Our warehouse brings loaded racks to the pickers with hand trucks, and we want to automate this. We will run the machines ourselves, and our own fitters will repair them, so please design a lifting autonomous mobile robot that drives under a rack, lifts it and carries it.

1. We need about 300 a year, at a middle price.
2. Racks weigh up to 600 kg loaded and measure 1.2 × 0.9 m. They have corner legs only, with 1,050 mm and 750 mm clear between them and 240 mm clear underneath. They rest on two cross beams up to 600 mm apart.
3. Lift stroke is 60 mm, in 3 s at most. Rack feet must clear the floor by at least 30 mm.
4. The load's centre may be 40 mm off the rack's middle and 0.5 m above the floor. An emergency stop must not tip it.
5. Travel at 1.5 m/s. Turn on the spot in a 1.1 m aisle, and under a carried rack that keeps its heading, at 45°/s.
6. The floor is dry indoor concrete. With a centred load, cross 4 mm joints from rest.
7. Read our floor codes, and the code under each rack's middle.
8. Run 8 hours on a charge, and recharge without staff.
9. Meet ISO 3691-4. The zone is fenced, and its gates send a safe "locked" signal by radio. With a gate open the robot must still creep, and stop when it touches someone.
10. Emergency stops at both ends. Staff must be able to push a dead robot away.
11. The battery and drive fuses must be reachable with the body on. A worn drive wheel must come off without disturbing its motor.
12. Mass under 180 kg, for our workshop hoist. Staff will step on the middle of the load deck: allow 1,000 N on a heel.

# The design

**What the rack leaves us**

Laden mass is 600 + 140 = 740 kg, or 7.3 kN. The lift also raises about 50 kg of its own table, so it works against 650 × 9.81 = 6.4 kN.

I set the closed height at 218 mm, 22 mm under the rack. From the top down, the plate (6.35), ring gear (15.2), slewing bearing (20) and lift frame use 50 mm. With 28 mm under the floor plate, 133 mm remains between floor and frame for the lift.

**Decisions**

1. **A round plan with two flats.** It is 965 mm long and 660 mm wide. The ends follow a circle about the turning centre, so the robot turns inside its own length. The rack legs' inner corners lie √(525² + 375²) = 645 mm from the centre, well outside its 482.5 mm radius.

2. **Two driven wheels in the middle, two castors at each end.** Steered drive wheels would add two steering axes. A speed difference between two fixed-direction wheels turns the robot about its centre.

3. **Drive wheels on rockers.** Wheels fixed to the chassis can hang over a dip. Wheels pressed down by springs alone would need about 1.7 kN each when laden, and that would lift the empty robot, which weighs 1.4 kN. Each rocker therefore has a drive wheel at one end and a rear castor at the other, and turns on a 20 mm pin 128 mm behind the axle. The levers give the drive wheels 182/438 = 42% of the weight, and two 145 N nose springs and the drives' own weight bring it to about 47%. Grip at friction 0.6 is about 2 kN at rest, and less while pushing forward, because the push unloads these wheels. The price is that the pivots become the rear tipping line.

4. **Cams for the lift.** A worm box for this torque is about 175 mm tall and does not fit in 133 mm. Four screws would need a belt round all four corners, past the wheel motors, and either a brake that holds the load or a self-locking thread that wastes over half the power. Instead, two shafts carry four rollers at 30 mm eccentricity in tracks under the frame. Half a turn gives 60 mm, and at both dead centres the load has no lever on the shaft. A chain drives the second shaft in time with the first.

5. **Four guide posts.** Rollers carry only the weight. Ø20 posts in bronze bushes take side load and the turntable's reaction.

6. **A turning plate on an open slewing bearing.** The rack keeps its heading while the robot turns below. The 290 mm bore lets the upper camera see the rack's code. No cable reaches the plate, so it needs no end stop.

7. **Webs that arch over the motors.** Between the wheel notches and beside the floor camera's window, only 148 − 51 − 9 = 88 mm of floor is left at a chain shoe screw. Even with a centred load, the front shaft bends it there with about 220 N m. Alone, it would see 220,000/(88 × 6.35²/6) = 370 MPa, above S355's yield. Two 6.35 mm side webs carry this over the motors: their 43 mm deep arches see 220,000/(2 × 6.35 × 43²/6) = 56 MPa.

8. **A 6.35 mm top plate.** With the load 40 mm off the middle, one beam puts 5.9 × 340/600 = 3.3 kN on it, 97.5 mm outside the ring gear. Over the full 590 mm width that is 82 MPa; over half the width, twice that.

9. **A bumper that suits creep speed.** Without the gates' signal, the safety controller holds the robot to 0.1 m/s. The bumper leads the covers by 10 mm at both ends. A stop uses about 7 mm: 1 to close the ribbon switch, 3 in 30 ms of reaction and 3 of braking.

**Torque, axis by axis**

| Axis | Needed | Available |
|---|---|---|
| Each wheel | 145 N rolling + 370 N for 0.5 m/s², × 0.08 m / 2 = 21 N m | 2.39 × 15 × 0.9 = 32 N m; gearbox 60 N m, bearings 3 kN |
| Lift | 6.4 kN × 0.030 m = 192 N m | reducer 120 × 49/21 × 0.97 = 272 N m |
| Turntable | 112 kg m² × 0.785 rad/s in 1 s = 88 N m | 150 N m; clutch slips at 39 × 8 = 312 N m |

At 1.5 m/s the wheel motors turn at 2,690 rpm. The lift motor turns at 2,800 rpm, which is half a cam turn in 2.5 s, without ramps. All three are 750 W servos with brakes, so the operator stocks one type for them. The turntable has a 400 W servo.

**Bought parts and leads**

- Bought: servos, reducers, drives, castors, bearings, cam rollers, chain, 48 V 24 Ah battery, scanners, cameras, computer and safety controller.
- The main leads run in a trough over the rear cam shaft. Tubes guard the front shaft where leads cross it.
- Three leads to the lift roll in a loop of 63 to 65 mm radius with the table down. Wheel motor leads have slack for the rockers' ±2.8°.

**Making 300 a year**

- Chassis, rockers, lift frame, top plate: mostly laser-cut S355. The chassis and rockers are welded. Post sockets and pivot bores are reamed after welding, because welding moves them.
- Cam shafts, cams, lift gears: 42CrMo4. Cam tracks: wear steel, with the running face milled.
- Lift motor mount: one milled 6061 block, so the gears' centre distance does not depend on the weldment.
- Shell and lift skirt: thermoformed ABS, which needs only one-sided tools. Fascia and far-end cover: injection moulded, since both need pockets, and the fascia also bosses.
- Shaft guards, switch panels, cable clamps: printed PA12, with no tooling.

**Assembly**

1. Weld, ream and coat the chassis; stand it on an open trestle, so that screws go in from below.
2. Fit castors, rockers, gearboxes, motors and wheels.
3. Bolt in both cam shafts, time them at bottom dead centre and close the chain.
4. Slide in the battery; fit cameras, scanners, drives and harness.
5. Hook the tracks over the rollers, fit the posts and lower the lift table.
6. Add slewing bearing, centre guard and ring gear.
7. Lower the shell with its fascia, plug in through the opening, then close it with the lift skirt.
8. Fit far-end cover, bumpers and top plate.

**Service**

- The battery slides out at the far end, once the cover and the rear scanner with its charging contacts are off.
- The drive fuses lie behind a plug in the left flank.
- With top plate, lift skirt, far-end cover and shell off, a screwed gate opens each wheel's notch and the wheel comes off sideways.
- For hoisting, eye bolts replace top plate screws; this is to be load tested.

**Check against the brief**

1. Price: not costed; to be worked out from quotes for 300 a year.
2. Rack fit: met; 22 mm above and 45 mm each side. Payload: the lift needs 192 of 272 N m; with the load 40 mm toward a corner, a drive wheel takes about 2.2 of 3 kN and a castor 2.1 of 2.9 kN; the welded frames and the whole load path are to be load tested.
3. Lift: met; 60 mm in 2.8 s with ramps of 0.3 s, and feet 278 − 240 = 38 mm clear.
4. Tipping: met by calculation for a ramped stop; a stop on the brakes alone is to be tested. At full load the brakes give 1,200 N / 740 kg = 1.6 m/s², and the motors' ramp is to be set no harder. With the rack raised 38 mm, 0.088 m × 9.81 = 0.86 N m holds down each kilogram of load against 0.443 m × 1.6 = 0.71 N m. That leaves 600 × 0.15 = 90 N m. The nose springs take 290 N × 0.25 m = 73 N m of it, and the raised table alone gives back 50 × (0.128 × 9.81 − 0.16 × 1.6) = 50 N m. On the brakes alone, gear friction and rolling make it (1,200/0.9 + 145)/740 = 2.0 m/s², and a lighter rack stops harder still. In reverse the chassis may then lean onto the rockers' buffers, and the rear castors hold it up to 0.25 × 9.81/0.538 = 4.6 m/s².
5. Speed, aisle and heading: met; 1.5 m/s, 965 mm and 45°/s, at the turntable motor's rated 3,000 rpm.
6. Joints of 4 mm: to be tested. I estimate 1.45 kN needed and 1.6 kN available. A load placed toward the front castors may need a run-up.
7. Codes: a camera faces each way; reading to be tested.
8. Running time: 1,152 Wh / 125 W = 9.2 h, if that mean draw holds; to be tested. Aged to 80%, the pack gives only 7.4 h, so it must be larger or the draw lower. Charging contacts at the far end serve a dock, which isn't in the model yet.
9. Touch stop: met by calculation at both ends of the bare robot for an upright leg. Missed for a lying person: at the crown's height, ISO 3691-4's 200 mm test cylinder is 100 − √(100² − 60²) = 20 mm back, but the covers only 13 to 17 mm, so they touch first. The bumper must stand higher or lead further. Missed with a carried rack, whose 1.2 m length reaches about 117 mm beyond the bumper at each end, and on two 208 mm strips beside the drive wheels, which have no switch. Before release, both ends must be rearranged to take larger, safety-rated scanners that guard the carried rack's full width in either direction of travel, and the two strips must get switches like those at the ends. The model has neither change yet: it still has the small scanners at both ends and no switches on the strips. The small scanners have no safety rating, so full speed depends on the fence. Conformity is to be assessed.
10. Stops at both ends: met. A sprung key switch, held while pushing, frees the wheel brakes from a separate reserve; pushing force to be tested.
11. Battery, fuses and wheel: met. A wheel motor, however, comes out only with the lift table off.
12. Mass: designed for 140 kg, perhaps nearer 160; to be weighed. Heel: about 25 MPa, of acrylic's roughly 70, in the camera's pane if the heel fills its 56 mm hole; a smaller heel, and the aluminium guard under the pane, are to be tested.

One more weakness: the empty robot skids when its spring brakes fall in. This stays open: they must come in more gently when it is empty, and the skid must be measured.

design.py (build123d, millimetres) builds the pieces and their assembly, and ends with product, the parts list, where each made piece names the folder of its shop programs. Its other words: bodies: what moves as one, the first standing still; joins: how the copies of a body hold; joints: a tree, each at 0 in the pose drawn; stops: copies that meet at the end of a range; loops: pins that close a linkage; couples: gears, screws, belts and cables; rolls: how it runs on the floor; springs: their two ends; cables: drawn only; order: each copy with the way it comes from, and how far; show: about six seconds of the product at work; along: threaded on before the wire is fixed; carries: the load of its use; yearly: how many are made in a year; spec: the ratings, loads, sizes and flows of such a product; drives: what moves each axis; tools: tool points with their payload; unit: two parts of one bought reducer or screw; tolerances: datums, sizes and fits that matter, by piece. Part 1 of 5:

FILE: design.py
"""Lifting autonomous mobile robot: 965 x 660 x 218 mm over its bumpers, 600 kg payload, 60 mm lift, turning top plate.

x is to the right, the control end faces -y, and the origin is on the floor between the drive wheels.
"""

import math
from functools import cache

from build123d import *


# ---------------------------------------------------------------- sizes: outside
HALF_WIDTH, BODY_R, CORNER_R = 330, 475, 90  # the plan is a circle with two flats
PLATE_TOP, PLATE_T = 218, 6.35
EDGE_BREAK = 0.4  # on the cut edges of the top plate and the floor plate
PLATE_HALF_WIDTH, PLATE_R, PLATE_CORNER_R, PLATE_OPENING = 295, 425, 80, 170

SHELL_T, SHELL_FOOT, SHELL_INSET, SHELL_DRAFT = 3, 45, 5, 3
SHOULDER_Z, DECK_Z, ARCH_Z, COLLAR_Z = 169, 190.5, 192, 207
ROOF_HALF_WIDTH, ROOF_END_R, ROOF_SHIFT, ROOF_CORNER_R = 318.5, 430, 47, 80
# Outlines are corners (x, y, radius), anticlockwise; of a symmetric one only the right half is listed.
ARCH = [(270, -262, 40), (323.5, -215, 50), (323.5, 215, 50), (270, 262, 40)]
COLLAR = [(0, -406, 600), (145, -388, 40), (251, -200, 150), (251, 200, 150), (145, 388, 40), (0, 406, 600)]
LIFT_SKIRT = [(142, -359, 20), (225, -212, 100), (225, 212, 60), (200, 256, 20)]  # at its lower edge
SKIRT_T, SKIRT_GAP, SKIRT_LAP = 2, 2.5, 4  # wall, gap to the shell's opening, and what stays in that opening at full lift
PILLAR_PAIRS, DIMPLE_D, DIMPLE_DEPTH, SHELL_HOLE = [(268, -200), (268, 200)], 25, 3.5, 11
CHEEK_SCREW_X, CHEEK_SCREW_Z, CHEEK_HOLE_D = 199.5, 58.5, 6
FUSE_PORT_D, FUSE_PORT_Z = 50, 80  # in the left flank

FASCIA_T, FASCIA_SINK, LAP_GAP, MOULD_DRAFT = 2.5, 2, 0.4, 1
INSIDE_R, ROOT_R, BACK_R = FASCIA_T / 2, 1, 2  # where moulded walls meet; at the foot of bosses, pockets and low walls; round the field's back
FASCIA_RIM = [(136, 43, 0), (161, 76.5, 14), (298.5, 94.5, 26), (296, 170.5, 22), (0, 185, 3000)]
FASCIA_FIELD = [(133, 54, 16), (157, 84.5, 22), (287, 103, 18), (285, 164.5, 14), (0, 179, 3000)]
FASCIA_CUTOUT = [(121.5, 33, 0), (159, 80.5, 18), (290.5, 99.5, 22), (290.5, 168, 18), (0, 183, 3000)]
CONTROL_RECESS = [(82, 57, 8), (161.5, 149.5, 15)]
FASCIA_FOOT = SHELL_FOOT + 0.2
FOOT_SLOT_X, FOOT_SLOT_W, FOOT_SLOT_TOP = 108, 28, 49
SCAN_FLOOR, SCAN_BACK, SCAN_BACK_R, FRONT_SCANNER_Y = 157, -365, 2, -395
DISPLAY_Y, DISPLAY_Z, DISPLAY_BOSS_W, DISPLAY_FLARE = -456, 102.5, 135, 35
DISPLAY_W, DISPLAY_H, DISPLAY_CUT_W, DISPLAY_CUT_H, DISPLAY_DEPTH = 119, 84, 113, 78, 24
PANEL_ORIGIN, PANEL_YAW, PANEL_TILT, PANEL_T, PANEL_PAD = (100, -439, 103), 10, 7, 4.5, 6.5  # thick enough for a 300 N blow on the stop button
PANEL = [(68, 54, 1), (84, 54, 6), (166, 152, 17), (68, 152, 1)]
WALL_BOSSES = [(93.5, 63.5), (133.5, 110)]  # these two are joined to the recess's wall
PANEL_SCREWS = [*WALL_BOSSES, (71.5, 141)]
SELECTOR_AT, NETWORK_AT, RESET_AT = (-114.5, 129), (-98, 107.5), (-89, 84)
STOP_AT, USB_AT = (102.5, 125), (94, 96)
POD_Z, LIGHT_X, SONAR_X = 129, 234.5, 174
LIGHT_POCKET, SONAR_POCKET = (66, 17, 3.5), (46, 26, 2.5)  # length, height, depth
LIGHT_WINDOW, SONAR_WINDOW = (58, 12), (41, 22)
LENS_POST, SONAR_PITCH, SONAR_D, SONAR_SCREW, BEZEL_T = 24, 21.5, 16, 9, 5.5
FASCIA_LOW_BOSS, FASCIA_TOP_BOSS = (CHEEK_SCREW_X, -403, 101), (205, -353, 163.5)

REAR_COVER = [(224, SHELL_FOOT + 0.5, 3), (224, 157, 12), (191, 157, 6), (191, 200, 0)]
REAR_CUTOUT = [(217, 33, 0), (217, 150, 6)]
HATCH_W, HATCH_R, HATCH_LAP = 368, 406, 3.5  # the opening runs on through the shoulder, so that the battery slides out
REAR_SLOT = [(171, SCAN_FLOOR, 3), (171, 169, 7), (0, 175, 3000)]
REAR_SCAN_BACK, REAR_SLOT_FALL, REAR_SCANNER_Y, REAR_LIGHT_X = 400, 3, 429, 112
REAR_STOP_AT, REAR_STOP_Y, REAR_STOP_WELL, GRILLE_AT = (76, 82), 444, 56, (-124, 82)  # the button's head lies behind the bumper's stroke
RELEASE_AT, RELEASE_Y, RELEASE_WELL = (-66, 82), 452, 32
COVER_SCREW_X, COVER_SCREW_Z, COVER_SCREW_WELL, COVER_POST_Y = 207, (62, 138), 10, 394
DOCK_H, DOCK_Y, DOCK_Z, CONTACT_PITCH, CONTACT_SCREW = 42, 464, 76, 22, 16

BUMPER_H, BUMPER_WAIST, BUMPER_R, BEAD_INSET, BEAD_R = 16, 5.5, 4.5, 1.5, 2.5  # a crown over a smaller bead
BUMPER_DEPTH, BUMPER_WALL, RIBBON_T, RIBBON_H, RIBBON_INSET = 16, 1.5, 2, 5, 2.5
BUMPER_STROKE = 10  # how far the crown leads the covers at each end
BUMPER_LEAD = BUMPER_STROKE + FASCIA_T - SHELL_INSET
BUMPER_END_R, BUMPER_BACK = BODY_R + BUMPER_LEAD, BUMPER_DEPTH + BUMPER_LEAD + 1
GATE_L, GATE_W, GATE_T, GATE_SCREW, BUMPER_GAP = 208, 15, 9.53, 94, 0.5  # the bar that closes each wheel's notch
RAIL_T, RAIL_H = 4, 9.525  # no higher than the bumper: the battery passes over both


# ---------------------------------------------------------------- patterns
LOW = (Align.CENTER, Align.CENTER, Align.MIN)
HIGH = (Align.CENTER, Align.CENTER, Align.MAX)
SIDES = (-1, 1)


def tan(degrees):
    return math.tan(math.radians(degrees))


def polar(radius, degrees):
    return radius * math.cos(math.radians(degrees)), radius * math.sin(math.radians(degrees))


def bolt_circle(diameter, count, start=0):
    return [polar(diameter / 2, start + 360 * k / count) for k in range(count)]


def four(x, y):
    return [(a * x, b * y) for b in SIDES for a in SIDES]


# ---------------------------------------------------------------- sizes: inside
CLEAR = {3: 3.4, 4: 4.5, 5: 5.5, 6: 6.6, 8: 9}  # ISO 273 clearance holes
SINK = {4: 9, 6: 13.5, 8: 17.8}  # countersinks for ISO 10642 heads
KEYS = {14: (5, 5, 3, 2.3), 19: (6, 6, 3.5, 2.8), 18: (6, 6, 3.5, 2.8), 20: (6, 6, 3.5, 2.8), 22: (6, 6, 3.5, 2.8), 30: (8, 7, 4, 3.3)}  # DIN 6885: b, h, t1, t2
DOWEL_D, DOWEL_L, TAP_DEPTH, SMALL_TAP_DEPTH, PLASTIC_TAP_DEPTH, STANDOFF_H = 6, 14, 17, 8, 12, 10
DOWEL_PRESS, BUSH_PRESS = 0.03, 0.05  # interference on the diameter

# chassis
FLOOR_UNDER, CHASSIS_T, FLOOR_CORNER_R = 28, 6.35, 1.5
FLOOR = FLOOR_UNDER + CHASSIS_T
WEB_X = 196
WEB_OUT = WEB_X + CHASSIS_T
WEB_TOP, WEB_SHOULDER, WEB_NOTCH = 180, 154, 139  # the lift skirt comes down into the notches
WEB_END = COVER_POST_Y - CHASSIS_T
WEB = [(-376, FLOOR, 0), (WEB_END, FLOOR, 0), (WEB_END, 90, 10), (356, WEB_SHOULDER, 10), (295, WEB_SHOULDER, 10), (280, WEB_NOTCH, 10), (235, WEB_NOTCH, 10),
       (220, WEB_SHOULDER, 10), (170, WEB_SHOULDER, 10), (140, WEB_TOP, 10), (-150, WEB_TOP, 10), (-168, WEB_SHOULDER, 8), (-228, WEB_SHOULDER, 10),
       (-243, WEB_NOTCH, 6), (-268, WEB_NOTCH, 4), (-274, WEB_SHOULDER, 4), (-335, WEB_SHOULDER, 14), (-376, 115, 10)]
GROMMETS, GROMMET_HOLE = [(-235, 52), (-235, 85), (-235, 118), (-342, 112), (238, 116)], 25  # in each web: y, z
TIE_SLOTS = [(98, 80), (98, 125), (180, 125)]  # all below the lift skirt
RIB_TOP, FLOOR_RIB_Y, CROSS_RIB_Y = 57, (-72, 64), 185.5
BATTERY_WALL_Y, BATTERY_WALL_T, BATTERY_WALL_TOP = 262, 4.76, 100  # also the cross member that keeps the floor level under the lift's gears
MOTOR_WINDOW = (110, 137)  # width and top
WHEEL_WELL = [(74, -46, 12), (204, -46, 20), (240, -80, 30), (HALF_WIDTH, -80, 0), (HALF_WIDTH, 80, 0), (240, 80, 30), (204, 46, 20), (74, 46, 12)]
BULKHEAD_Y = (-250, -364)
CHEEK_X, CHEEK_T, CHEEK_TOP = 292, 9.53, 119
CHEEK_GRIP, LUG_W = 14, 22

CASTER_D, CASTER_W, CASTER_TRAIL, CASTER_H, CASTER_WELL, DECK_T = 50, 42, 20, 72, 106, 7.94
FRONT_CASTER_X, REAR_CASTER_X, CASTER_Y = 142, 255, 310
TWIN_GAP, TWIN_CROWN = 0.4, 0.5  # two crowned wheels roll round each other as the caster swivels
TWIN_W = (CASTER_W - TWIN_GAP) / 2
CASTERS = [(-FRONT_CASTER_X, -CASTER_Y, -35), (FRONT_CASTER_X, -CASTER_Y, 172), (-REAR_CASTER_X, CASTER_Y, 0), (REAR_CASTER_X, CASTER_Y, 0)]  # x, y, swivel
CASTER_SCREWS = bolt_circle(80, 4)

# drive wheels and rockers
WHEEL_D, WHEEL_W, WHEEL_X, HUB_D, HUB_BORE, HUB_DISH, HUB_WEB, WHEEL_PILOT = 160, 50, 270, 145, 131, 33, 8, 28
AXLE_Z = WHEEL_D / 2
WHEEL_SCREWS, GEARBOX_SCREWS = bolt_circle(46, 6), bolt_circle(92, 6)
ARM_X, ARM_T, GEARBOX_NOSE, GEARBOX_T, WHEEL_RATIO = 228, 12.7, 76, 46, 15
PIVOT_Y, PIVOT_Z, PIVOT_D, PIVOT_BUSH_D, BOSS_D, BOSS_L, ROCKER_SWING = 128, 95, 20, 23, 38, 86, 2.8
OUTRIGGER_Y = PIVOT_Y + CHASSIS_T / 2
BOSS_X = (WEB_OUT + CHEEK_X - BOSS_L) / 2
PIN_GRIP = CHEEK_X + CHEEK_T - WEB_X + 0.6
PIN_HEAD, CLIP_GROOVE, CLIP_WIDTH = 4, 19, 1.3  # DIN 471 groove
CLIP_T, CLIP_BACK, CLIP_LUG, CLIP_GAP, CLIP_HOLE = 1.2, 2.6, 4, 3.6, 2
PIVOT_PIN = [(27, 0), (PIVOT_D - 0.04, PIN_GRIP + 4)]
SPRING_X, SPRING_Y, NOSE_TOP, CUP_H, SPRING_D, SPRING_WIRE, SPRING_L = ARM_X + ARM_T / 2, -122, 82, 4, 32, 3, 44
SPRING_TOP = NOSE_TOP + 2 * CUP_H + SPRING_L
SPRING_CUP = [(34, CUP_H), (25, 10)]
BUFFER_D, BUFFER_H, UPPER_BUFFER_Y = 20, 15, -88  # one buffer stands under the spring, the other hangs beside it
NOSE_UNDER = FLOOR + BUFFER_H + (PIVOT_Y - SPRING_Y + BUFFER_D / 2) * tan(ROCKER_SWING)  # the faces that meet them
NOSE_PAD = SPRING_TOP - BUFFER_H - (PIVOT_Y - UPPER_BUFFER_Y + BUFFER_D / 2) * tan(ROCKER_SWING)
ROCKER = [(-140, NOSE_UNDER, 4), (-70, NOSE_UNDER, 10), (-40, 56, 0), (45, 56, 0), (95, 64, 20), (248, 64, 6), (257, CASTER_H + DECK_T, 2),
          (350, CASTER_H + DECK_T, 0), (350, 92, 6), (PIVOT_Y, 126, 100), (30, 112, 0), (-40, NOSE_PAD, 0), (-101, NOSE_PAD, 2), (-101, NOSE_TOP, 3), (-140, NOSE_TOP, 4)]
BRACKET_T, BRACKET_R, BRACKET_W, BRACKET_SCREW, BRACKET_RISE = 4.76, 5, 68, 24, 28
BRACKET_Y, BRACKET_Z = (SPRING_Y + UPPER_BUFFER_Y) / 2, SPRING_TOP + BRACKET_T
SPRING_BRACKET = [(BRACKET_T / 2, -BRACKET_RISE - 12), (BRACKET_T / 2, BRACKET_T / 2), (50, BRACKET_T / 2)]

# servos: flange, spigot, bolt circle, screw, shaft, shaft length, and the lengths of stator, brake and encoder
SERVO_750 = dict(flange=80, spigot=70, circle=90, screw=6, shaft=19, reach=35, stator=72, brake=33, encoder=20)
SERVO_400 = dict(flange=60, spigot=50, circle=70, screw=5, shaft=14, reach=30, stator=62, brake=30, encoder=18)
SERVO_FLANGE_T = 8

# turntable
MODULE, BACKLASH = 2.5, 0.15
RING_TEETH, TURN_PINION_TEETH, TURN_RATIO, RING_T, RING_BORE = 160, 20, 50, 15.2, 336
SEAT_FLATNESS, SEAT_DEPTH = 0.08, 0.9  # the thin slewing bearing lies between a seat faced into the lift frame and the ground ring gear
SLEW_BORE, SLEW_RACE, SLEW_D, SLEW_H = 290, 330, 370, 20
RING_Z = PLATE_TOP - PLATE_T - RING_T
PLATE_SCREWS, RING_SCREWS, SLEW_SCREWS = bolt_circle(364, 8, 22.5), bolt_circle(354, 8), bolt_circle(308, 12, 15)
SLEW_DOWELS = bolt_circle(SLEW_BORE - DOWEL_D - 0.15, 4, 45)  # they centre the bearing by its bore
GUARD_D, GUARD_T, GUARD_HOLE, GUARD_SCREWS = SLEW_BORE - 4, 4.76, 56, bolt_circle(268, 4, 45)
PANE_D, PANE_T = 72, 4
RING_ROOM, PINION_ROOM = 205.5, 31
ZERO_FLAG, ZERO_REACH, FLAG_DEPTH = polar(190.5, -84), 23.6, 11.5
TURN_PINION_ANGLE = -46.5 * 360 / RING_TEETH
TURN_X, TURN_Y = polar(MODULE * (RING_TEETH + TURN_PINION_TEETH) / 2, TURN_PINION_ANGLE)
WORM_H, WORM_CENTRES, WORM_FLANGE, WORM_BORE, WORM_SPIGOT, WORM_SCREWS = 73, 40, 70, 18, 60, bolt_circle(75, 4, 45)
TURN_PINION = [(WORM_BORE - 0.02, 0), (30, 26.5), (MODULE * (TURN_PINION_TEETH + 2), 42.5)]
TURN_KEY = (WORM_BORE, -30, 32)  # shaft, middle, length

# lift
THROW, SHAFT_Y, SHAFT_Z = 30, 127, 100
STROKE = 2 * THROW
FRAME_T, SLEW_SEAT_D, SLEW_Z = 9.53, SLEW_D + 2, RING_Z - SLEW_H
FRAME_TOP = SLEW_Z + SEAT_DEPTH
FRAME_Z = FRAME_TOP - FRAME_T
FRAME_END, CENTRE_POST_H, SKIRT_POST_H = 235, 25, 25
FRAME_OPENING = 266  # the rolling leads leave the frame's underside before its cut edge
GUARD_Z = SLEW_Z + CENTRE_POST_H
LIFT_FRAME = [(140, -298, 14), (140, -FRAME_END, 16), (202, -FRAME_END, 30), (202, -180, 6), (191, -171, 6), (191, 171, 6), (202, 180, 6), (202, FRAME_END, 30)]
SKIRT_FOOT, SKIRT_TOP = COLLAR_Z - STROKE - SKIRT_LAP, FRAME_TOP + SKIRT_POST_H + SKIRT_T
SKIRT_SCREWS = [(s * 125, y) for y in (-283, 222) for s in SIDES]
BEARING_X, BEARING_BORE, BEARING_D, BEARING_W, BLOCK_T, BLOCK_W, BLOCK_SCREW, BLOCK_DOWEL = 118, 25, 52, 23, 26.5, 72, 26, 9
BEARING_SEAT, BEARING_LIP = BEARING_W + 0.4, 46  # under full load a block leans 0.1 degrees; its spherical roller bearing takes 0.5
CAM_X, CAM_T, CAM_BORE, CAM_R, ROLLER_D, ROLLER_W = 146, 25, 22, 21, 30, 14
STUD_D, STUD_THREAD, ROLLER_COLLAR = 12, 13, 0.6  # KR30: a plain shank, then M12 x 1.5
TRACK_X, TRACK_T, TRACK_SCREWS, TRACK_HOLES = 172.5, 15.88, (-30, 14), [(-32, 104), (6, 104), (-8, 136)]
TRACK_FACE, TRACK_TILT = SHAFT_Z - THROW + ROLLER_D / 2, 35
TRACK = [(-58, 43, 6), (8, 43, 3), (8, TRACK_FACE - ROLLER_D - 0.2, 3), (-47, TRACK_FACE - ROLLER_D - 0.2, 8), (-47, TRACK_FACE, 8), (26, TRACK_FACE, 3),
         (26, FRAME_Z, 1), (-42, FRAME_Z, 1), (-58, 100, 20)]
CHAIN_X, CHAIN_PITCH, CHAIN_ROLLER, CHAIN_PLATE, SPROCKET_TEETH, SPROCKET_T, SEAT_D = 42, 12.7, 8.51, 11.8, 18, 7.2, 30  # ISO 606 08B-1
CHAIN_R = CHAIN_PITCH / 2 / math.sin(math.pi / SPROCKET_TEETH)
SHOE_SCREW, SHOE_T = 22, 20
LIFT_GEAR_TEETH, LIFT_PINION_TEETH, LIFT_RATIO, GEAR_X, REDUCER_X, REDUCER_L, REDUCER_SHAFT = 49, 21, 100, 74, 69, 93, 20
LIFT_MOTOR_Y = SHAFT_Y + MODULE * (LIFT_GEAR_TEETH + LIFT_PINION_TEETH) / 2
LIFT_GEAR = [(52, 16), (MODULE * (LIFT_GEAR_TEETH + 2), 42)]
LIFT_PINION = [(36, 12), (MODULE * (LIFT_PINION_TEETH + 2), 40)]
PINION_X, GEAR_SET_SCREW, END_WASHER_T = REDUCER_X + 8, 7, 4
PINION_BEARING_BORE, PINION_BEARING_D, PINION_BEARING_W, PINION_SHOULDER = 30, 55, 13, 42  # a 6006 carries the pinion's outer end
PINION_L = PINION_SHOULDER + PINION_BEARING_W
PINION_JOURNAL = [(36, PINION_SHOULDER), (PINION_BEARING_BORE + 0.01, PINION_L)]
SEAL_ROOM = 3  # the shoulders bear on the inner rings only, and the bar's full diameter stands back from the left bearing's seal
CAM_SHAFT = [(CAM_BORE - 0.02, -CAM_X), (BEARING_BORE + 0.01, -BEARING_X), (SEAT_D - 0.02, SEAL_ROOM - BEARING_X), (34.925, CHAIN_X - SPROCKET_T / 2),
             (SEAT_D - 0.02, BEARING_X), (BEARING_BORE + 0.01, CAM_X), (CAM_BORE - 0.02, CAM_X + CAM_T)]
CAM_KEYS = [(CAM_BORE, s * (CAM_X + CAM_T / 2), 20) for s in SIDES]
SPROCKET_KEY, GEAR_KEY, PINION_KEY = (SEAT_D, CHAIN_X + 11, 25), (SEAT_D, GEAR_X + 21, 40), (REDUCER_SHAFT, 28, 32)
ADAPTER_W, ADAPTER_L = 82, 20  # the motor flange of the planetary reducers
# The lift motor mount is one U-shaped block: one wall takes the reducer, the other the pinion's outer bearing and the cam shaft's bearing.
MOUNT_T, MOUNT_HALF, MOUNT_TOP, MOUNT_BASE, MOUNT_HEEL, MOUNT_BORE, REDUCER_SCREWS = 14, 41, 42, -32, -22, 60, bolt_circle(72, 4, 45)
GEAR_WALL, GEAR_AXIS, SCREW_ACCESS = BEARING_X - REDUCER_X, SHAFT_Y - LIFT_MOTOR_Y, 11
MOUNT_L, PINION_SEAT = GEAR_WALL + BLOCK_T, PINION_X + PINION_L - BEARING_X + 0.4
MOUNT_ROWS = (MOUNT_T / 2, GEAR_WALL + BLOCK_T / 2)
# holes in its foot and top: behind the pinion's axis, and along it from the reducer's seat
MOUNT_SCREWS, MOUNT_TOP_SCREWS = [(y, row) for row in MOUNT_ROWS for y in (-10, 17)], [(12, row) for row in MOUNT_ROWS]
MOUNT_DOWELS = [(GEAR_AXIS, MOUNT_ROWS[1]), (17, 34)]
# Fixed tubes cover the front cam shaft on both sides of its sprocket: from x, to x, and the feet's screws. Each has an eye to tie a wheel motor's leads to.
SHAFT_GUARD_D, SHAFT_GUARD_T, TIE_X, TIE_Z, TIE_EYE = 43, 2, 104, 132, (6, 9, 9)
SHAFT_GUARD, SHORT_SHAFT_GUARD = (-116, 30, [(-101, 30), (-43, 30)]), (69, 116, [(TIE_X, -30), (TIE_X, 30)])
POST_X, POST_Y, POST_D, GUIDE_FOOT, GUIDE_LIP, GUIDE_BUSH_D, GUIDE_BUSH_L, GUIDE_SCREWS = 172, 205, 20, 93, 2, 26, 30, bolt_circle(45, 4, 45)
GUIDE_HOLE = 6.2  # wide, so that each housing lines itself up on its post
POST_PLAY, POST_SOCKET_D, POST_SOCKET_H, REAMER_RELIEF = 0.12, 30, 40, 5  # the sockets are reamed in one jig after welding, so the posts stand parallel
POST_SOCKET_INSIDE = [(POST_D / 2 + 0.5, POST_SOCKET_H), (POST_D / 2, POST_SOCKET_H - 0.5), (POST_D / 2, REAMER_RELIEF + 0.5), (POST_D / 2 + 0.5, REAMER_RELIEF), (POST_D / 2 + 0.5, 0)]
POST_FLATS, PILLAR_FLATS, FLATS_L = 27, 17, 12
GUIDE_L = FRAME_Z - GUIDE_FOOT
GUIDE_OUTSIDE = [(34, GUIDE_L - 8), (56, GUIDE_L)]
GUIDE_INSIDE = [(14, GUIDE_L), (13.5, GUIDE_L - 0.5), (13.5, GUIDE_LIP + GUIDE_BUSH_L + 2), (GUIDE_BUSH_D / 2, GUIDE_LIP + GUIDE_BUSH_L),
                (GUIDE_BUSH_D / 2, GUIDE_LIP), (11, GUIDE_LIP), (11, 0)]
STOP_GAP, LIFT_BUFFER_T = 0.2, 3  # the stops are rubber, so the cams pass both dead centres whatever the weldment's tolerance
POST_TOP = GUIDE_FOOT + GUIDE_LIP + GUIDE_BUSH_L + STROKE + STOP_GAP + LIFT_BUFFER_T
GUIDE_POST = [(POST_D - 0.02, POST_SOCKET_H + 1), (31, GUIDE_FOOT - STOP_GAP - LIFT_BUFFER_T - FLOOR), (POST_D - POST_PLAY, POST_TOP - FLOOR)]

# electrics: length, width, height of each case
SHEET_T, SHEET_R, EAR_T, EAR = 2.28, 2.5, 3, 6
# The pack slides in on two skids, until the pegs on its front stand in the battery wall; two screws hold its ears.
BATTERY, SKID, SKID_X, PEG_D, PEG_Z = (344, 134, 140), (19.05, 146, 11.112), 150, 10, 30
BATTERY_Y, BATTERY_Z, BATTERY_EAR = BATTERY_WALL_Y + 0.5 + BATTERY[1] / 2, FLOOR + SKID[2], 9
BATTERY_SCREWS = [(s * SKID_X, BATTERY[1] / 2 + BATTERY_EAR) for s in SIDES]
DRIVE, DRIVE_Y, DRIVE_Z = (88, 72, 32), (-183, -288), 94
FUSE_BLOCK, CONTACTOR, CONVERTER, PRECHARGE, CHOPPER, RELEASE_UNIT = (44, 40, 60), (44, 38, 36), (46, 86, 24), (40, 26, 16), (44, 40, 60), (44, 40, 80)
CONTACTOR_XY, CONVERTER_XY, PRECHARGE_XY, CHOPPER_XY, RELEASE_UNIT_XY = [(-72, -161), (2, -161)], (-22, -310), (2, -112), (276, -117), (-274, 233)
FUSE_XY, FUSE_CAP, FUSE_PITCH = (-CHOPPER_XY[0], CHOPPER_XY[1]), (16, 20), 20  # its two screw caps face the port in the shell
TRAY_T, TRAY_Y, TRAY_SIZE, TRAY_POSTS = 4.76, -332, (386, 72), [(-186, -12), (186, -27), (-82, 27), (38, 27)]
TRAY_Z = CASTER_H + DECK_T + STANDOFF_H
TRAY_NOTCH = 6  # where the converter's leads rise, the tray's cut edge lies back under the safety controller
COMPUTER, COMPUTER_X, SAFETY_CONTROLLER, SAFETY_X = (118, 64, 44), 110, (96, 62, 42), -22
BOARD, BOARD_X, BOARD_T, BOARD_HOLES, BOARD_POST_H, LIGHT_BOARD = (100, 66), -138, 1.6, four(45.5, 28.5), 8, (68, 18)
BOARD_CORNER_R, BOARD_HOLE, LIGHT_BOARD_HOLE = 2, 3.2, 2.7
RADIO, RADIO_Y, RADIO_Z, ANTENNA_PITCH = (64, 26, 20), 315, 121, 40
DROP_SENSOR, DROP_SENSORS = (20, 16, 14), [(s * x, y, turn) for x, y, turn in ((FOOT_SLOT_X, -420, 0), (183, 388, 90)) for s in SIDES]
CAMERA_W, CAMERA_H, CAMERA_Z, CAMERA_SCREW, MAST_SCREWS = 44, 30, (100, 168), 14, [(-46, -13), (-46, 13)]
FLOOR_WINDOW, HOOD_T, HOOD_SCREW = (51, 80), 2, 48
HOOD_X, HOOD_H = (FLOOR_WINDOW[0] - CAMERA_W) / 2, CAMERA_Z[0] - CAMERA_H / 2 - FLOOR - 1
SCANNER_Z, SCANNER_SCREWS, STOOL_SCREW, STOOL_W, STOOL_LEG = 104, [(-17, 0), (17, 0)], 54, 38, 40
DOCK_W, DOCK_WALL, DOCK_SCREW_Y, CONTACT_T = 2 * STOOL_LEG - SHEET_T, 30, 441, 3.42  # the block hangs between the rear stool's legs, and comes off with it
CONTACT_SLEEVE, CONTACT_BORE = 7, 7.2
CONTACT_HOLES = four(CONTACT_SCREW, CONTACT_PITCH / 2)
PILLAR_D, PILLAR_TOP = 19.05, ARCH_Z - DIMPLE_DEPTH
SHELL_PILLAR = [(PILLAR_D, PILLAR_TOP - SHELL_T - FLOOR), (9.5, PILLAR_TOP - FLOOR)]  # the spigot takes the screw's preload off the shell
CLAMP_T, CLAMP_SCREW, CLAMP_LEG, PAD_T, PAD_SQUEEZE = 1.52, 35, DISPLAY_CUT_W / 2 + 3, 3, 0.6

# middle lines of the bent strips
CAMERA_MAST = [(-54, SHEET_T / 2), (-(CAMERA_W + SHEET_T) / 2, SHEET_T / 2), (-(CAMERA_W + SHEET_T) / 2, CAMERA_Z[1] + 10 - FLOOR)]
SCANNER_STOOL = [(s * x, z) for s in SIDES for x, z in [(STOOL_LEG, SCANNER_Z - FLOOR - SHEET_T / 2), (STOOL_LEG, SHEET_T / 2), (64, SHEET_T / 2)][::s]]
DISPLAY_CLAMP = [(s * CLAMP_LEG, z) for s in SIDES for z in (CLAMP_T / 2, FASCIA_T + PAD_T - PAD_SQUEEZE - DISPLAY_DEPTH)[::s]]

# sockets in the tops of the cased units
SOCKET_H, SWITCH_DEPTH, PROXIMITY_TAIL, SONAR_FLANGE, DISPLAY_SOCKET, PLUG_H = 3, 26, 8, 3, (46, 27), 6
DRIVE_SOCKETS = [(x, y) for y in (-22, 0) for x in (33, 11, -11, -33)]
MOTOR, RELEASE, DC_A, DC_B, ENCODER, SAFE, BUS_A, BUS_B = range(len(DRIVE_SOCKETS))
COMPUTER_SOCKETS = [(x, y) for y in (-12, 4, 20) for x in (-48, -30, -12, 6)]
SAFETY_SOCKETS = [(15 * k - 37.5, y) for y in (-12, 4, 20) for k in range(6)]
CONVERTER_SOCKETS = [(8, y) for y in (30, 10, -10, -30)]  # the first is the inlet
PRECHARGE_SOCKETS, RELEASE_SOCKETS = [(x, 0) for x in (-13, 0, 13)], [(x, y) for y in (-10, 10) for x in (-14, 0, 14)]
STUD_X, STUD_COVER, TERMINAL_W = 14, (14, 38, 12), 16
FUSE_GLANDS = [(10, 15), (10, 37), (10, 52)]  # in the fuse block's front: minus, plus and the right branch; the left branch leaves at its top
SUPPLY_PLUG, BUS_PLUG, SENSOR_PLUGS = (-43, 0), (43, 0), [(13 * k - 32.5, 26) for k in range(6)]
OUTPUT_PLUGS, INPUT_PLUGS = [(8 * k - 35, -26) for k in range(5)], [(11 * k + 10, -26) for k in range(3)]
# x and z on the battery's rear face, behind the far-end cover: the sockets for control supply, wake and bus
BATTERY_SOCKETS = [(120, 24), (120, 46), (120, 68)]
POWER_PLUG_AT, POWER_PLUG, POLE_PITCH, BREAKER_AT = (-104, 62), (48, 16, 36), 16, (-62, 62)
CHARGE_PLUG_AT, CHARGE_PLUG, CHARGE_PITCH = (-110, 20), (36, 14, 24), 10  # beside the rear stool, so that it is drawn before the stool comes off

# harness: outside diameters, and the bend radius in diameters
MAIN_CABLE, DRIVE_CABLE, MOTOR_CABLE, TURN_CABLE, DATA_CABLE, CONTROL_CABLE, SENSOR_CABLE, BEND_RADIUS = 7, 10, 12, 8, 5, 4, 3, 3.1
# A wheel motor's leads: the point that each bows out to, the way there, and where it is tied to the chassis.
ROCKER_LEADS = {MOTOR: ((120, -62, 153), (0, -5, 1), (120, -125, 146)), ENCODER: ((103, -50, 134), (1, -2, 0), (TIE_X, -125, TIE_Z))}
# Troughs: length, width, height of the lips, and screws. One runs over the rear cam shaft, one across the lift's gears, and one over each drive wheel.
TROUGH_AT, TROUGH, TROUGH_POSTS, TROUGH_POST_H = (-65, 25), (258, 72, 18), [(13, -85), (13, 70)], 110
EDGE_STRIP_L, EDGE_STRIP_LEG, EDGE_STRIP_T = 65, 6, 0.8  # rubber over both cut ends of the trough that carries the main poles
CROSS_TROUGH_X, CROSS_TROUGH = 70, (140, 60, 18)
CROSS_TROUGH_SCREWS = [(y, CROSS_TROUGH_X - REDUCER_X - row) for y, row in MOUNT_TOP_SCREWS]
SIDE_TROUGH_X, SIDE_TROUGH_Y, SIDE_TROUGH, SIDE_TROUGH_POSTS, SIDE_TROUGH_POST_H = 245, 9, (330, 30, 12), [(6, -154), (6, 154)], 140
# The leads that ride on the lift roll in a loop round the front cam shaft, between a clamp on the floor and one under the frame.
LOOP_AT, LOOP_LEADS = (75, -184), [(0, TURN_CABLE), (14, DATA_CABLE), (-13, SENSOR_CABLE)]
CABLE_CLAMP, CABLE_CLAMP_SCREW, CABLE_SQUEEZE = (60, 12, 14), 24, 0.3
RIBBON_LEAD = Plane((*polar(BODY_R - BUMPER_DEPTH, -80), 5), z_dir=polar(1, 100))  # where the ribbon switch's lead passes the rail
FOAM_LEAD, LEAD_HOLE, LEAD_SLEEVE = Plane(RIBBON_LEAD.origin + (0, 0, CHASSIS_T - BUMPER_WALL), z_dir=-RIBBON_LEAD.z_dir), 4, (3.2, 5, 8)


# ---------------------------------------------------------------- sketch helpers
def both_halves(corners):
    return corners + [(-x, y, r) for x, y, r in reversed(corners) if x]


def outline(corners, inset=0.0):
    """A polygon with rounded corners, drawn in by inset."""
    points = [Vector(x, y) for x, y, _ in corners]
    turns = []
    for k, (_, _, radius) in enumerate(corners):
        come = (points[k] - points[k - 1]).normalized()
        go = (points[(k + 1) % len(points)] - points[k]).normalized()
        half = math.atan2(come.cross(go).Z, come.dot(go)) / 2
        inward = Vector(-come.Y - go.Y, come.X + go.X).normalized()
        corner = points[k] + inward * (inset / math.cos(half))
        r = math.copysign(radius, half) - inset if radius else 0
        turns.append((corner - come * r * math.tan(half), corner + inward * r * (1 / math.cos(half) - 1), corner + go * r * math.tan(half)))
    with BuildSketch() as sketch:
        with BuildLine():
            for k, turn in enumerate(turns):
                Line(turns[k - 1][2], turn[0])
                if corners[k][2]:
                    ThreePointArc(*turn)
        make_face()
    return sketch.sketch


def flatted_corner(half_width, end_r, corner_r, shift=0):
    """Centre of the corner round between a flat side and an arched end, and the angle at which it meets the end."""
    x = half_width - corner_r
    angle = math.degrees(math.acos(x / (end_r - corner_r)))
    return Vector(x, shift + x * tan(angle)), angle


def flatted_circle(half_width, end_r, corner_r, shift=0):
    """Two flat sides and two arched ends, whose centres lie shift from the middle."""
    centre, angle = flatted_corner(half_width, end_r, corner_r, shift)
    a, b, c = (centre + Vector(polar(corner_r, angle * share)) for share in (0, 0.5, 1))
    with BuildSketch() as sketch:
        with BuildLine():
            for s in (1, -1):
                Line((s * a.X, -s * a.Y), a * s)
                ThreePointArc(a * s, b * s, c * s)
                ThreePointArc(c * s, (0, s * (end_r + shift)), (-s * c.X, s * c.Y))
                ThreePointArc(*((-s * p.X, s * p.Y) for p in (c, b, a)))
        make_face()
    return sketch.sketch


def body_plan(inset):
    return flatted_circle(HALF_WIDTH - inset, BODY_R - inset, CORNER_R - inset)


def level_edges(shape, z):
    return [e for e in shape.edges() if all(abs((e @ t).Z - z) < 0.01 for t in (0, 0.3, 1))]


def creases(shape, least=20):
    """The edges at which two faces of a body meet at more than least degrees."""
    normals = {}
    for face in shape.faces():
        for edge in face.edges():
            normals.setdefault(edge, []).append(face.normal_at(edge @ 0.5))
    return ShapeList(edge for edge, (first, *others) in normals.items() if others and first.get_angle(others[0]) > least)


def end_view(y):
    """A plane across the robot with x to the right and z up; its normal points to the control end."""
    return Plane.XZ.offset(-y)


def side_view(x):
    """A plane along the robot with y to the right and z up; its normal points to +x."""
    return Plane.YZ.offset(x)


def half_section(points):
    """Half the section of a turned piece, from points (radius, z)."""
    with BuildSketch(Plane.XZ) as sketch:
        with BuildLine():
            Polyline(points, close=True)
        make_face()
    return sketch.sketch


def stepped(steps, start=0.0, lead=0.5):
    """Outline points of a stepped shaft from (diameter, z where it ends); each outer corner has a lead-in."""
    points = []
    for k, (diameter, end) in enumerate(steps):
        r, before, after = diameter / 2, steps[k - 1][0] if k else 0, steps[k + 1][0] if k + 1 < len(steps) else 0
        points += [(r - lead, start), (r, start + lead)] if diameter > before else [(r, start)]
        points += [(r, end - lead), (r - lead, end)] if diameter > after else [(r, end)]
        start = end
    return points


def shaft_section(steps, start=0.0, bore=0.0, lead=0.5):
    r, end = bore / 2, steps[-1][1]
    inside = [(r + lead, end), (r, end - lead), (r, start + lead), (r + lead, start)] if bore else [(0, end), (0, start)]
    return half_section(stepped(steps, start, lead) + inside)


def folded_section(profile, thickness, radius):
    """The edge of a strip bent at right angles, whose middle follows profile (x, z)."""
    points = [Vector(p) for p in profile]
    ways = [(b - a).normalized() for a, b in zip(points, points[1:])]
    sides = {-1: [], 1: []}
    for k, point in enumerate(points):
        near = ways[max(k - 1, 0):k + 1]
        left = sum((Vector(-w.Y, w.X) for w in near), Vector()) * (thickness / 2)
        for s, corners in sides.items():
            bend = s * near[0].cross(near[-1]).Z
            corners.append((point.X + s * left.X, point.Y + s * left.Y, 0 if len(near) == 1 else radius + thickness * (bend < 0)))
    return Plane.XZ * outline(sides[-1] + sides[1][::-1])


def gear_outline(teeth):
    """Involute spur teeth, 20 degrees, with a tooth on +x."""
    pitch_r = MODULE * teeth / 2
    base_r, root_r, tip_r = pitch_r * math.cos(math.radians(20)), pitch_r - 1.25 * MODULE, pitch_r + MODULE

    def half_tooth(r):
        roll = math.acos(min(base_r / r, 1))
        return math.degrees((math.pi * MODULE / 2 - BACKLASH) / (2 * pitch_r) + tan(20) - math.radians(20) - math.tan(roll) + roll)

    low_r, edges = max(base_r, root_r), []
    for k in range(teeth):
        at = 360 * k / teeth
        for s in SIDES:
            flank = [polar(r, at + s * half_tooth(r)) for r in (root_r, low_r, 0.6 * low_r + 0.4 * tip_r, tip_r)]
            edges.append(Edge.make_three_point_arc(*flank[1:]))
            if low_r > root_r:
                edges.append(Edge.make_line(*flank[:2]))
        edges.append(Edge.make_three_point_arc(*(polar(tip_r, at + s * half_tooth(tip_r)) for s in (-1, 0, 1))))
        edges.append(Edge.make_line(polar(root_r, at + half_tooth(root_r)), polar(root_r, at + 360 / teeth - half_tooth(root_r))))
    return Face(Wire(edges))


def keyway(bore):
    """A hub's keyway to DIN 6885, toward +x."""
    width, _, _, hub_depth = KEYS[bore]
    with BuildSketch() as sketch:
        Rectangle(bore / 2 + hub_depth, width, align=(Align.MIN, Align.CENTER))
    return sketch.sketch


def key_place(shaft, middle):
    """The floor of a shaft's keyseat to DIN 6885, toward +x."""
    return Plane((shaft / 2 - KEYS[shaft][2], 0, middle), x_dir=(0, 0, 1), z_dir=(1, 0, 0))


def keyseat(shaft, middle, length):
    with BuildSketch(key_place(shaft, middle)) as sketch:
        SlotOverall(length, KEYS[shaft][0])
    return sketch.sketch


# ---------------------------------------------------------------- shell
PILLARS = [(s * x, y) for x, y in PILLAR_PAIRS for s in SIDES]


def wall_inset(z):
    return SHELL_INSET + (z - SHELL_FOOT) * tan(SHELL_DRAFT)


@cache
def hull(inset, bottom=20, top=215):
    """The drafted side wall of the robot, inset below the shell's face."""
    with BuildPart() as part:
        loft([Pos(0, 0, z) * body_plan(wall_inset(z) + inset) for z in (bottom, top)], ruled=True)
    return part.part


@cache
def deck_body(wall, bottom):
    """The side wall, the shoulder and the flat deck as one solid, wall below the shell's face."""
    deck = DECK_Z - wall
    with BuildPart() as roof:  # a 45 degree shoulder that rises toward both ends
        insets = [(z, z - SHOULDER_Z + wall * math.sqrt(2)) for z in (bottom - 1, deck)]
        loft([Pos(0, 0, z) * flatted_circle(ROOF_HALF_WIDTH - i, ROOF_END_R - i, ROOF_CORNER_R - i, ROOF_SHIFT) for z, i in insets], ruled=True)
        fillet(level_edges(roof, deck), 16 - wall)
    with BuildPart() as part:
        add(hull(wall, bottom))
        add(roof.part, mode=Mode.INTERSECT)
        sides = [f for f in part.faces() if 0.01 < f.normal_at().Z < 0.1]
        fillet([e for f in sides for e in f.edges() if e.bounding_box().min.Z > 150], 7 - wall)
    return part.part


@cache
def shell_body(wall, bottom):
    """The shell's outside as one solid, or with wall the room inside it."""
    arch_top, collar_top = ARCH_Z - wall, COLLAR_Z - wall
    with BuildPart() as arch:  # the fuller shoulder over the drive wheels
        loft([Pos(0, 0, z) * outline(both_halves(ARCH), wall_inset(z) - SHELL_INSET + wall) for z in (150, arch_top)], ruled=True)
        fillet(level_edges(arch, arch_top), 18 - wall)
    with BuildPart() as collar:  # the raised centre under the top plate
        knee = ARCH_Z + 2.5 - 0.6 * wall
        rows = [(knee - 6, 0.9 * wall - 9), (knee, 0.9 * wall), (collar_top, 2.5 + 0.8 * wall)]
        loft([Pos(0, 0, z) * outline(both_halves(COLLAR), inset) for z, inset in rows], ruled=True)
        fillet(level_edges(collar, collar_top), 8.5 - wall)
        fillet(level_edges(collar, knee), 5 + wall)
    with BuildPart() as part:
        add(deck_body(wall, bottom))
        add(arch.part)
        add(collar.part)
        with Locations([(x, y, arch_top - DIMPLE_DEPTH) for x, y in PILLARS]):
            floor_r = DIMPLE_D / 2 - DIMPLE_DEPTH + wall * tan(22.5)
            Cone(floor_r, floor_r + 4, 4, align=LOW, mode=Mode.SUBTRACT)
        fillet([e for e in level_edges(part, arch_top) if e.is_closed], 8.5 - wall)
    return part.part


FUSE_PORT = Plane((wall_inset(FUSE_PORT_Z) - HALF_WIDTH, FUSE_XY[1], FUSE_PORT_Z), z_dir=(-1, 0, tan(SHELL_DRAFT)))


def hatch_plan():
    """What is cut out of the far end's shoulder, seen from above."""
    with BuildSketch() as sketch:
        with Locations((0, ROOF_SHIFT + HATCH_R)):
            Rectangle(HATCH_W, 100)
        with Locations((0, ROOF_SHIFT)):
            Circle(HATCH_R, mode=Mode.SUBTRACT)
        fillet(sketch.vertices(), 8)
    return sketch.sketch


def make_shell():
    with BuildPart() as part:
        add(shell_body(0, SHELL_FOOT))
        add(shell_body(SHELL_T, SHELL_FOOT - 10), mode=Mode.SUBTRACT)
        extrude(Pos(0, 0, COLLAR_Z - 6) * outline(both_halves(LIFT_SKIRT), -SKIRT_GAP), 10, dir=(0, 0, 1), mode=Mode.SUBTRACT)
        with BuildSketch(end_view(-335)):
            add(outline(both_halves(FASCIA_CUTOUT)))
            with Locations([(s * CHEEK_SCREW_X, CHEEK_SCREW_Z) for s in SIDES]):
                Circle(CHEEK_HOLE_D / 2)
        extrude(amount=150, mode=Mode.SUBTRACT)
        extrude(end_view(WEB_END) * outline(both_halves(REAR_CUTOUT)), 100, dir=(0, 1, 0), mode=Mode.SUBTRACT)
        extrude(hatch_plan(), COLLAR_Z, dir=(0, 0, 1), mode=Mode.SUBTRACT)
        with Locations(FUSE_PORT):
            Hole(FUSE_PORT_D / 2, 2 * SHELL_T)
        with Locations([(x, y, ARCH_Z) for x, y in PILLARS]):
            Hole(SHELL_HOLE / 2, 10)  # wide, so that the shell can grow with heat
    return part.part


# ---------------------------------------------------------------- fascia and far-end cover
def drafted(corners, inset, draft, exact_y=-430):
    """A prism through the control end; with a positive draft it narrows toward the inside."""
    with BuildPart() as part:
        loft([end_view(y) * outline(both_halves(corners), inset + (y - exact_y) * tan(draft)) for y in (-490, -335)], ruled=True)
    return part.part


def panel_plane(side):
    """The face of a triangular switch panel: turned outward and tipped back."""
    x, y, z = PANEL_ORIGIN
    return Plane((side * x, y, z), x_dir=(1, side * tan(PANEL_YAW), 0), z_dir=(side * tan(PANEL_YAW), -1, tan(PANEL_TILT)))


def on_panel(x, z):
    x0, y0, z0 = PANEL_ORIGIN
    return Vector(x, y0 + (abs(x) - x0) * tan(PANEL_YAW) + (z - z0) * tan(PANEL_TILT), z)


def panel_place(at):
    plane = panel_plane(math.copysign(1, at[0]))
    return Plane(on_panel(*at), x_dir=plane.x_dir, z_dir=plane.z_dir).location


def pod_place(x, pocket, sink=FASCIA_SINK):
    """The floor of a light or sensor pocket, square to the curved face; z points out."""
    radius = BODY_R - wall_inset(POD_Z) - sink
    return Rot(0, 0, math.degrees(math.asin(x / radius))) * Pos(0, -radius, POD_Z) * Rot(90 - SHELL_DRAFT, 0, 0) * Pos(0, 0, -pocket[2])


def pod_pocket(pocket, wall):
    """A slot with 45 degree sides, or with wall the swelling behind it."""
    length, height, depth = pocket
    flares = [(-wall, wall * tan(22.5)), (depth + 0.5, depth + 0.5 + wall * math.sqrt(2))]
    with BuildPart() as part:
        for z, flare in flares:
            with BuildSketch(Plane.XY.offset(z)):
                SlotOverall(length + 2 * flare, height + 2 * flare)
        loft(ruled=True)
        fillet(level_edges(part, -wall), ROOT_R)
    return part.part


def pod_window(place, length, height):
    """The opening in a pocket's floor, cut along the mould's pull."""
    floor = Plane(place)
    through = Vector(0, FASCIA_T / -floor.z_dir.Y, 0)
    with BuildPart() as part:
        with BuildSketch(floor):
            with Locations((-through.dot(floor.x_dir) / 2, 0)):
                SlotOverall(length, height)
        extrude(amount=through.length, dir=through.normalized())
    return part.part

LIGHTS = [pod_place(s * LIGHT_X, LIGHT_POCKET) for s in SIDES]
SONARS = [pod_place(s * SONAR_X, SONAR_POCKET) for s in SIDES]
REAR_LIGHTS = [Rot(0, 0, 180) * pod_place(-s * REAR_LIGHT_X, LIGHT_POCKET, -FASCIA_T) for s in SIDES]


def fascia_field(wall):
    """The sunk field with the scanner's slot, or with wall the swelling behind them."""
    with BuildPart() as relief:
        add(hull(FASCIA_SINK + wall))
        floor = SCAN_FLOOR - wall
        with BuildSketch(Plane.YZ):
            add(outline([(-500, floor - 0.7, 0), (SCAN_BACK + wall, floor + 1.7, SCAN_BACK_R + wall), (SCAN_BACK + wall, 230, 0), (-500, 230, 0)]))
        extrude(amount=HALF_WIDTH + 10, both=True, mode=Mode.SUBTRACT)
        fillet(creases(relief).filter_by_position(Axis.Z, floor - 1, floor + 2), INSIDE_R + FASCIA_T - wall)  # the slot's lip
    with BuildPart() as part:
        add(drafted(FASCIA_FIELD, -wall, MOULD_DRAFT))
        add(relief.part, mode=Mode.SUBTRACT)
        fillet(creases(part).filter_by_position(Axis.Y, -BODY_R, 0), BACK_R if wall else INSIDE_R)
    return part.part


def control_recess(wall):
    """The recess round the display's boss, or with wall the swelling behind it."""
    with BuildPart() as part:
        add(drafted(CONTROL_RECESS, -wall, MOULD_DRAFT, DISPLAY_Y))
        half, face = DISPLAY_BOSS_W / 2 - wall * tan((90 - DISPLAY_FLARE) / 2), DISPLAY_Y + wall
        extrude(outline(both_halves([(half, face, 3.5 - wall), (half + 130 * tan(DISPLAY_FLARE), face + 130, 0)])), 200, dir=(0, 0, 1), mode=Mode.SUBTRACT)
        if not wall:
            fillet(creases(part).filter_by_position(Axis.Y, -BODY_R, 0), INSIDE_R)
        for s in SIDES:  # open behind, where the switch panels close it
            with Locations(panel_plane(s).location * Pos(s * 20, 0, 0)):
                Box(112, 160, 160, align=HIGH, mode=Mode.SUBTRACT)
    return part.part


def fascia_pods(wall):
    return [place * pod_pocket(pocket, wall) for places, pocket in ((LIGHTS, LIGHT_POCKET), (SONARS, SONAR_POCKET)) for place in places]


def fascia_bosses():
    """Screw bosses behind the fascia: the middle of each one's end, its seat and the depth of its pilot hole."""
    bosses = [(on_panel(s * x, z), panel_plane(s), 7.5) for s in SIDES for x, z in PANEL_SCREWS]
    return bosses + [(Vector(s * x, y, z), end_view(y), depth) for s in SIDES for (x, y, z), depth in ((FASCIA_LOW_BOSS, 15), (FASCIA_TOP_BOSS, 9.8))]


def fascia_boss(end, seat):
    with BuildPart() as part:
        with Locations(Plane(end + (0, 1, 0), z_dir=(0, -1, 0))):
            Cone(3, 3.3, 17, align=LOW)
        split(bisect_by=seat, keep=Keep.TOP)
    return part.part


@cache
def fascia_front():
    """What is sunk into the fascia from the front."""
    with BuildPart() as part:
        add(fascia_field(0))
        add([control_recess(0), *fascia_pods(0)])
        with BuildSketch(end_view(DISPLAY_Y)):
            with Locations((0, DISPLAY_Z)):
                RectangleRounded(DISPLAY_CUT_W, DISPLAY_CUT_H, 1.5)
        extrude(amount=-FASCIA_T)
        add([pod_window(place, *size) for places, size in ((LIGHTS, LIGHT_WINDOW), (SONARS, SONAR_WINDOW)) for place in places])
    return part.part


@cache
def fascia_room():
    """All that lies behind the fascia's back, its bosses and its rim."""
    bosses = [((abs(end.X), end.Z), fascia_boss(end, seat)) for end, seat, _ in fascia_bosses()]
    with BuildPart() as part:
        add(hull(-LAP_GAP))
        add(fascia_field(FASCIA_T), mode=Mode.SUBTRACT)
        fillet(part.edges(Select.NEW), ROOT_R)
        add(control_recess(FASCIA_T), mode=Mode.SUBTRACT)
        fillet(part.edges(Select.NEW), ROOT_R)
        add(fascia_pods(FASCIA_T) + [boss for at, boss in bosses if at not in WALL_BOSSES], mode=Mode.SUBTRACT)
        fillet(part.edges(Select.NEW), ROOT_R)
        add([boss for at, boss in bosses if at in WALL_BOSSES], mode=Mode.SUBTRACT)
        add([Solid.make_cone(1.2, 1.2 - (depth + 1) * tan(0.6), depth + 1, Plane(end + (0, 1, 0), z_dir=(0, -1, 0))) for end, _, depth in fascia_bosses()])
    return part.part


def scanner_port():
    """The hole for the scanner's head in the floor of the slot."""
    with BuildPart() as part:
        with Locations((0, FRONT_SCANNER_Y, 0)):
            Cone(29, 27.2, SCAN_FLOOR + 4, align=LOW)
    return part.part


@cache
def fascia_rim():
    """The raised rim that laps over the shell, before the field is sunk into it."""
    with BuildPart() as part:
        add(drafted(FASCIA_RIM, 0, -MOULD_DRAFT))
        add(hull(-FASCIA_T), mode=Mode.INTERSECT)
        face = [f for f in part.faces() if f.normal_at().Y < -0.3]
        fillet([e for f in face for e in f.edges() if sum(e in g.edges() for g in face) == 1 and e.center().Z > FOOT_SLOT_TOP], 1.2)
        split(bisect_by=Plane.XY.offset(FASCIA_FOOT), keep=Keep.TOP)
        with BuildSketch(end_view(-440)):
            with Locations([(s * FOOT_SLOT_X, FOOT_SLOT_TOP - 5) for s in SIDES]):
                Rectangle(FOOT_SLOT_W, 10)
        extrude(amount=40, mode=Mode.SUBTRACT)
    return part.part


@cache
def make_fascia():
    with BuildPart() as part:
        add(fascia_rim())
        add(fascia_room(), mode=Mode.SUBTRACT)
        add(fascia_front(), mode=Mode.SUBTRACT)
        add(scanner_port(), mode=Mode.SUBTRACT)
    return part.part


def switch_panel(side, holes):
    plane = panel_plane(side)
    inward = plane.to_local_coords(plane.origin + (0, 1, 0))
    corners = [(*tuple(plane.to_local_coords(on_panel(side * x, z)))[:2], r) for x, z, r in PANEL[::side]]
    screws = [Plane(plane.to_local_coords(on_panel(side * x, z)), z_dir=inward) for x, z in PANEL_SCREWS]
    with BuildPart() as part:
        extrude(outline(corners), PANEL_T, dir=(0, 0, -1))
        with Locations(screws):  # pads that square the screws to the fascia's bosses
            Cylinder(3.3, 2 * PANEL_PAD)
            Cylinder(1.7, 3 * PANEL_PAD, mode=Mode.SUBTRACT)
        split(bisect_by=Plane.XY, keep=Keep.BOTTOM)
        for at, diameter in holes:
            with Locations(plane.to_local_coords(on_panel(*at))):
                Hole(diameter / 2)
    return part.part


def make_left_switch_panel():
    return switch_panel(-1, [(SELECTOR_AT, 22.4), (NETWORK_AT, 20.4), (RESET_AT, 16.4)])


def make_right_switch_panel():
    return switch_panel(1, [(STOP_AT, 16.4), (USB_AT, 20.4)])


def make_light_lens():
    with BuildPart() as part:
        with BuildSketch():
            SlotOverall(LIGHT_POCKET[0] - 3, LIGHT_POCKET[1] - 1)
        extrude(amount=3.8)
        fillet(level_edges(part, 3.8), 2)
        with GridLocations(2 * LENS_POST, 0, 2, 1):
            Cylinder(2.6, FASCIA_T, align=HIGH)
            with Locations((0, 0, -FASCIA_T)):
                Cylinder(0.88, 5.4, align=LOW, mode=Mode.SUBTRACT)
    return part.part


def make_light_board():
    with BuildPart() as part:
        with BuildSketch():
            RectangleRounded(*LIGHT_BOARD, BOARD_CORNER_R)
            with GridLocations(2 * LENS_POST, 0, 2, 1):
                Circle(LIGHT_BOARD_HOLE / 2, mode=Mode.SUBTRACT)
        extrude(amount=BOARD_T)
    return part.part


def make_sensor_bezel():
    with BuildPart() as part:
        with BuildSketch():
            SlotOverall(SONAR_POCKET[0] - 1, SONAR_POCKET[1] - 1)
        extrude(amount=BEZEL_T)
        fillet(level_edges(part, BEZEL_T), 1)
        with GridLocations(SONAR_PITCH, 0, 2, 1):
            Hole(SONAR_D / 2 + 0.3)
        with GridLocations(0, 2 * SONAR_SCREW, 1, 2):
            Cylinder(0.85, BEZEL_T - 0.9, align=LOW, mode=Mode.SUBTRACT)
    return part.part


def cheek_block(side):
    """Bonded inside the shell; takes the screw to the chassis and a lower screw of the fascia."""
    x, y, z = side * CHEEK_SCREW_X, *FASCIA_LOW_BOSS[1:]
    with BuildPart() as part:
        with Locations((0, 0, 7)):
            Box(26, 21, 26, align=(Align.CENTER, Align.MAX, Align.CENTER))
        add(Pos(-x, -y, -CHEEK_SCREW_Z) * hull(SHELL_T), mode=Mode.INTERSECT)
        with BuildSketch(Plane.YZ):
            Polygon((0, 9), (4, 14), (4, z - CHEEK_SCREW_Z + 6), (0, z - CHEEK_SCREW_Z + 6), align=None)
        extrude(amount=8, both=True)
        with Locations(end_view(-30)):
            CounterBoreHole(1.8, 3.2, 30 - CHEEK_GRIP)
            with Locations((0, z - CHEEK_SCREW_Z)):
                Hole(1.8)
    return part.part


def make_left_cheek_block():
    return cheek_block(-1)


def make_right_cheek_block():
    return cheek_block(1)


def make_fascia_hanger():
    top = DECK_Z - SHELL_T - FASCIA_TOP_BOSS[2]
    with BuildPart() as part:
        extrude(Plane.YZ * outline([(0, -7, 0), (4, -7, 0), (4, top - 3, 8), (26, top - 3, 0), (26, top, 0), (0, top, 0)]), 12, both=True)
        with Locations(Plane.XZ):
            Hole(1.8)
    return part.part


def rear_recesses(wall):
    """The scanner's slot and the wells in the far-end cover, or with wall the swellings behind them."""
    depth = 80
    flare = depth * tan(MOULD_DRAFT)
    mouth = [(x, z - REAR_SLOT_FALL * (z == SCAN_FLOOR), r) for x, z, r in REAR_SLOT]
    wells = [(*REAR_STOP_AT, REAR_STOP_Y, REAR_STOP_WELL / 2), (*RELEASE_AT, RELEASE_Y, RELEASE_WELL / 2)]
    wells += [(s * COVER_SCREW_X, z, COVER_POST_Y + FASCIA_T, COVER_SCREW_WELL / 2) for s in SIDES for z in COVER_SCREW_Z]
    with BuildPart() as part:
        loft([end_view(REAR_SCAN_BACK - wall + k * depth) * outline(both_halves(corners), -wall - k * flare) for k, corners in enumerate((REAR_SLOT, mouth))], ruled=True)
        for x, z, floor, radius in wells:
            with Locations(Plane((x, floor - wall, z), z_dir=(0, 1, 0))):
                Cone(radius + wall, radius + wall + flare, depth, align=LOW)
        fillet([e for f in part.faces() if f.normal_at().Y < -0.99 for e in f.edges()], INSIDE_R + wall)
    return part.part


@cache
def rear_relief(wall):
    """All that lies behind the far-end cover's face, or with wall behind its back."""
    proud = LAP_GAP if wall else FASCIA_T
    with BuildPart() as part:
        add(deck_body(-proud, FLOOR_UNDER))
        add(rear_recesses(wall), mode=Mode.SUBTRACT)
        fillet([e for e in creases(part) if e.center().Z > SHELL_FOOT], INSIDE_R + proud - LAP_GAP)
        add([place * pod_pocket(LIGHT_POCKET, wall) for place in REAR_LIGHTS], mode=Mode.SUBTRACT)
        if wall:
            fillet(part.edges(Select.NEW), ROOT_R)
    return part.part


def bare_deck():
    """The room over the deck, at whose edge the far-end cover stops."""
    with BuildPart() as part, Locations((0, ROOF_SHIFT, DECK_Z - 2 * SHELL_T)):
        Cylinder(HATCH_R - HATCH_LAP, 60, align=LOW)
    return part.part
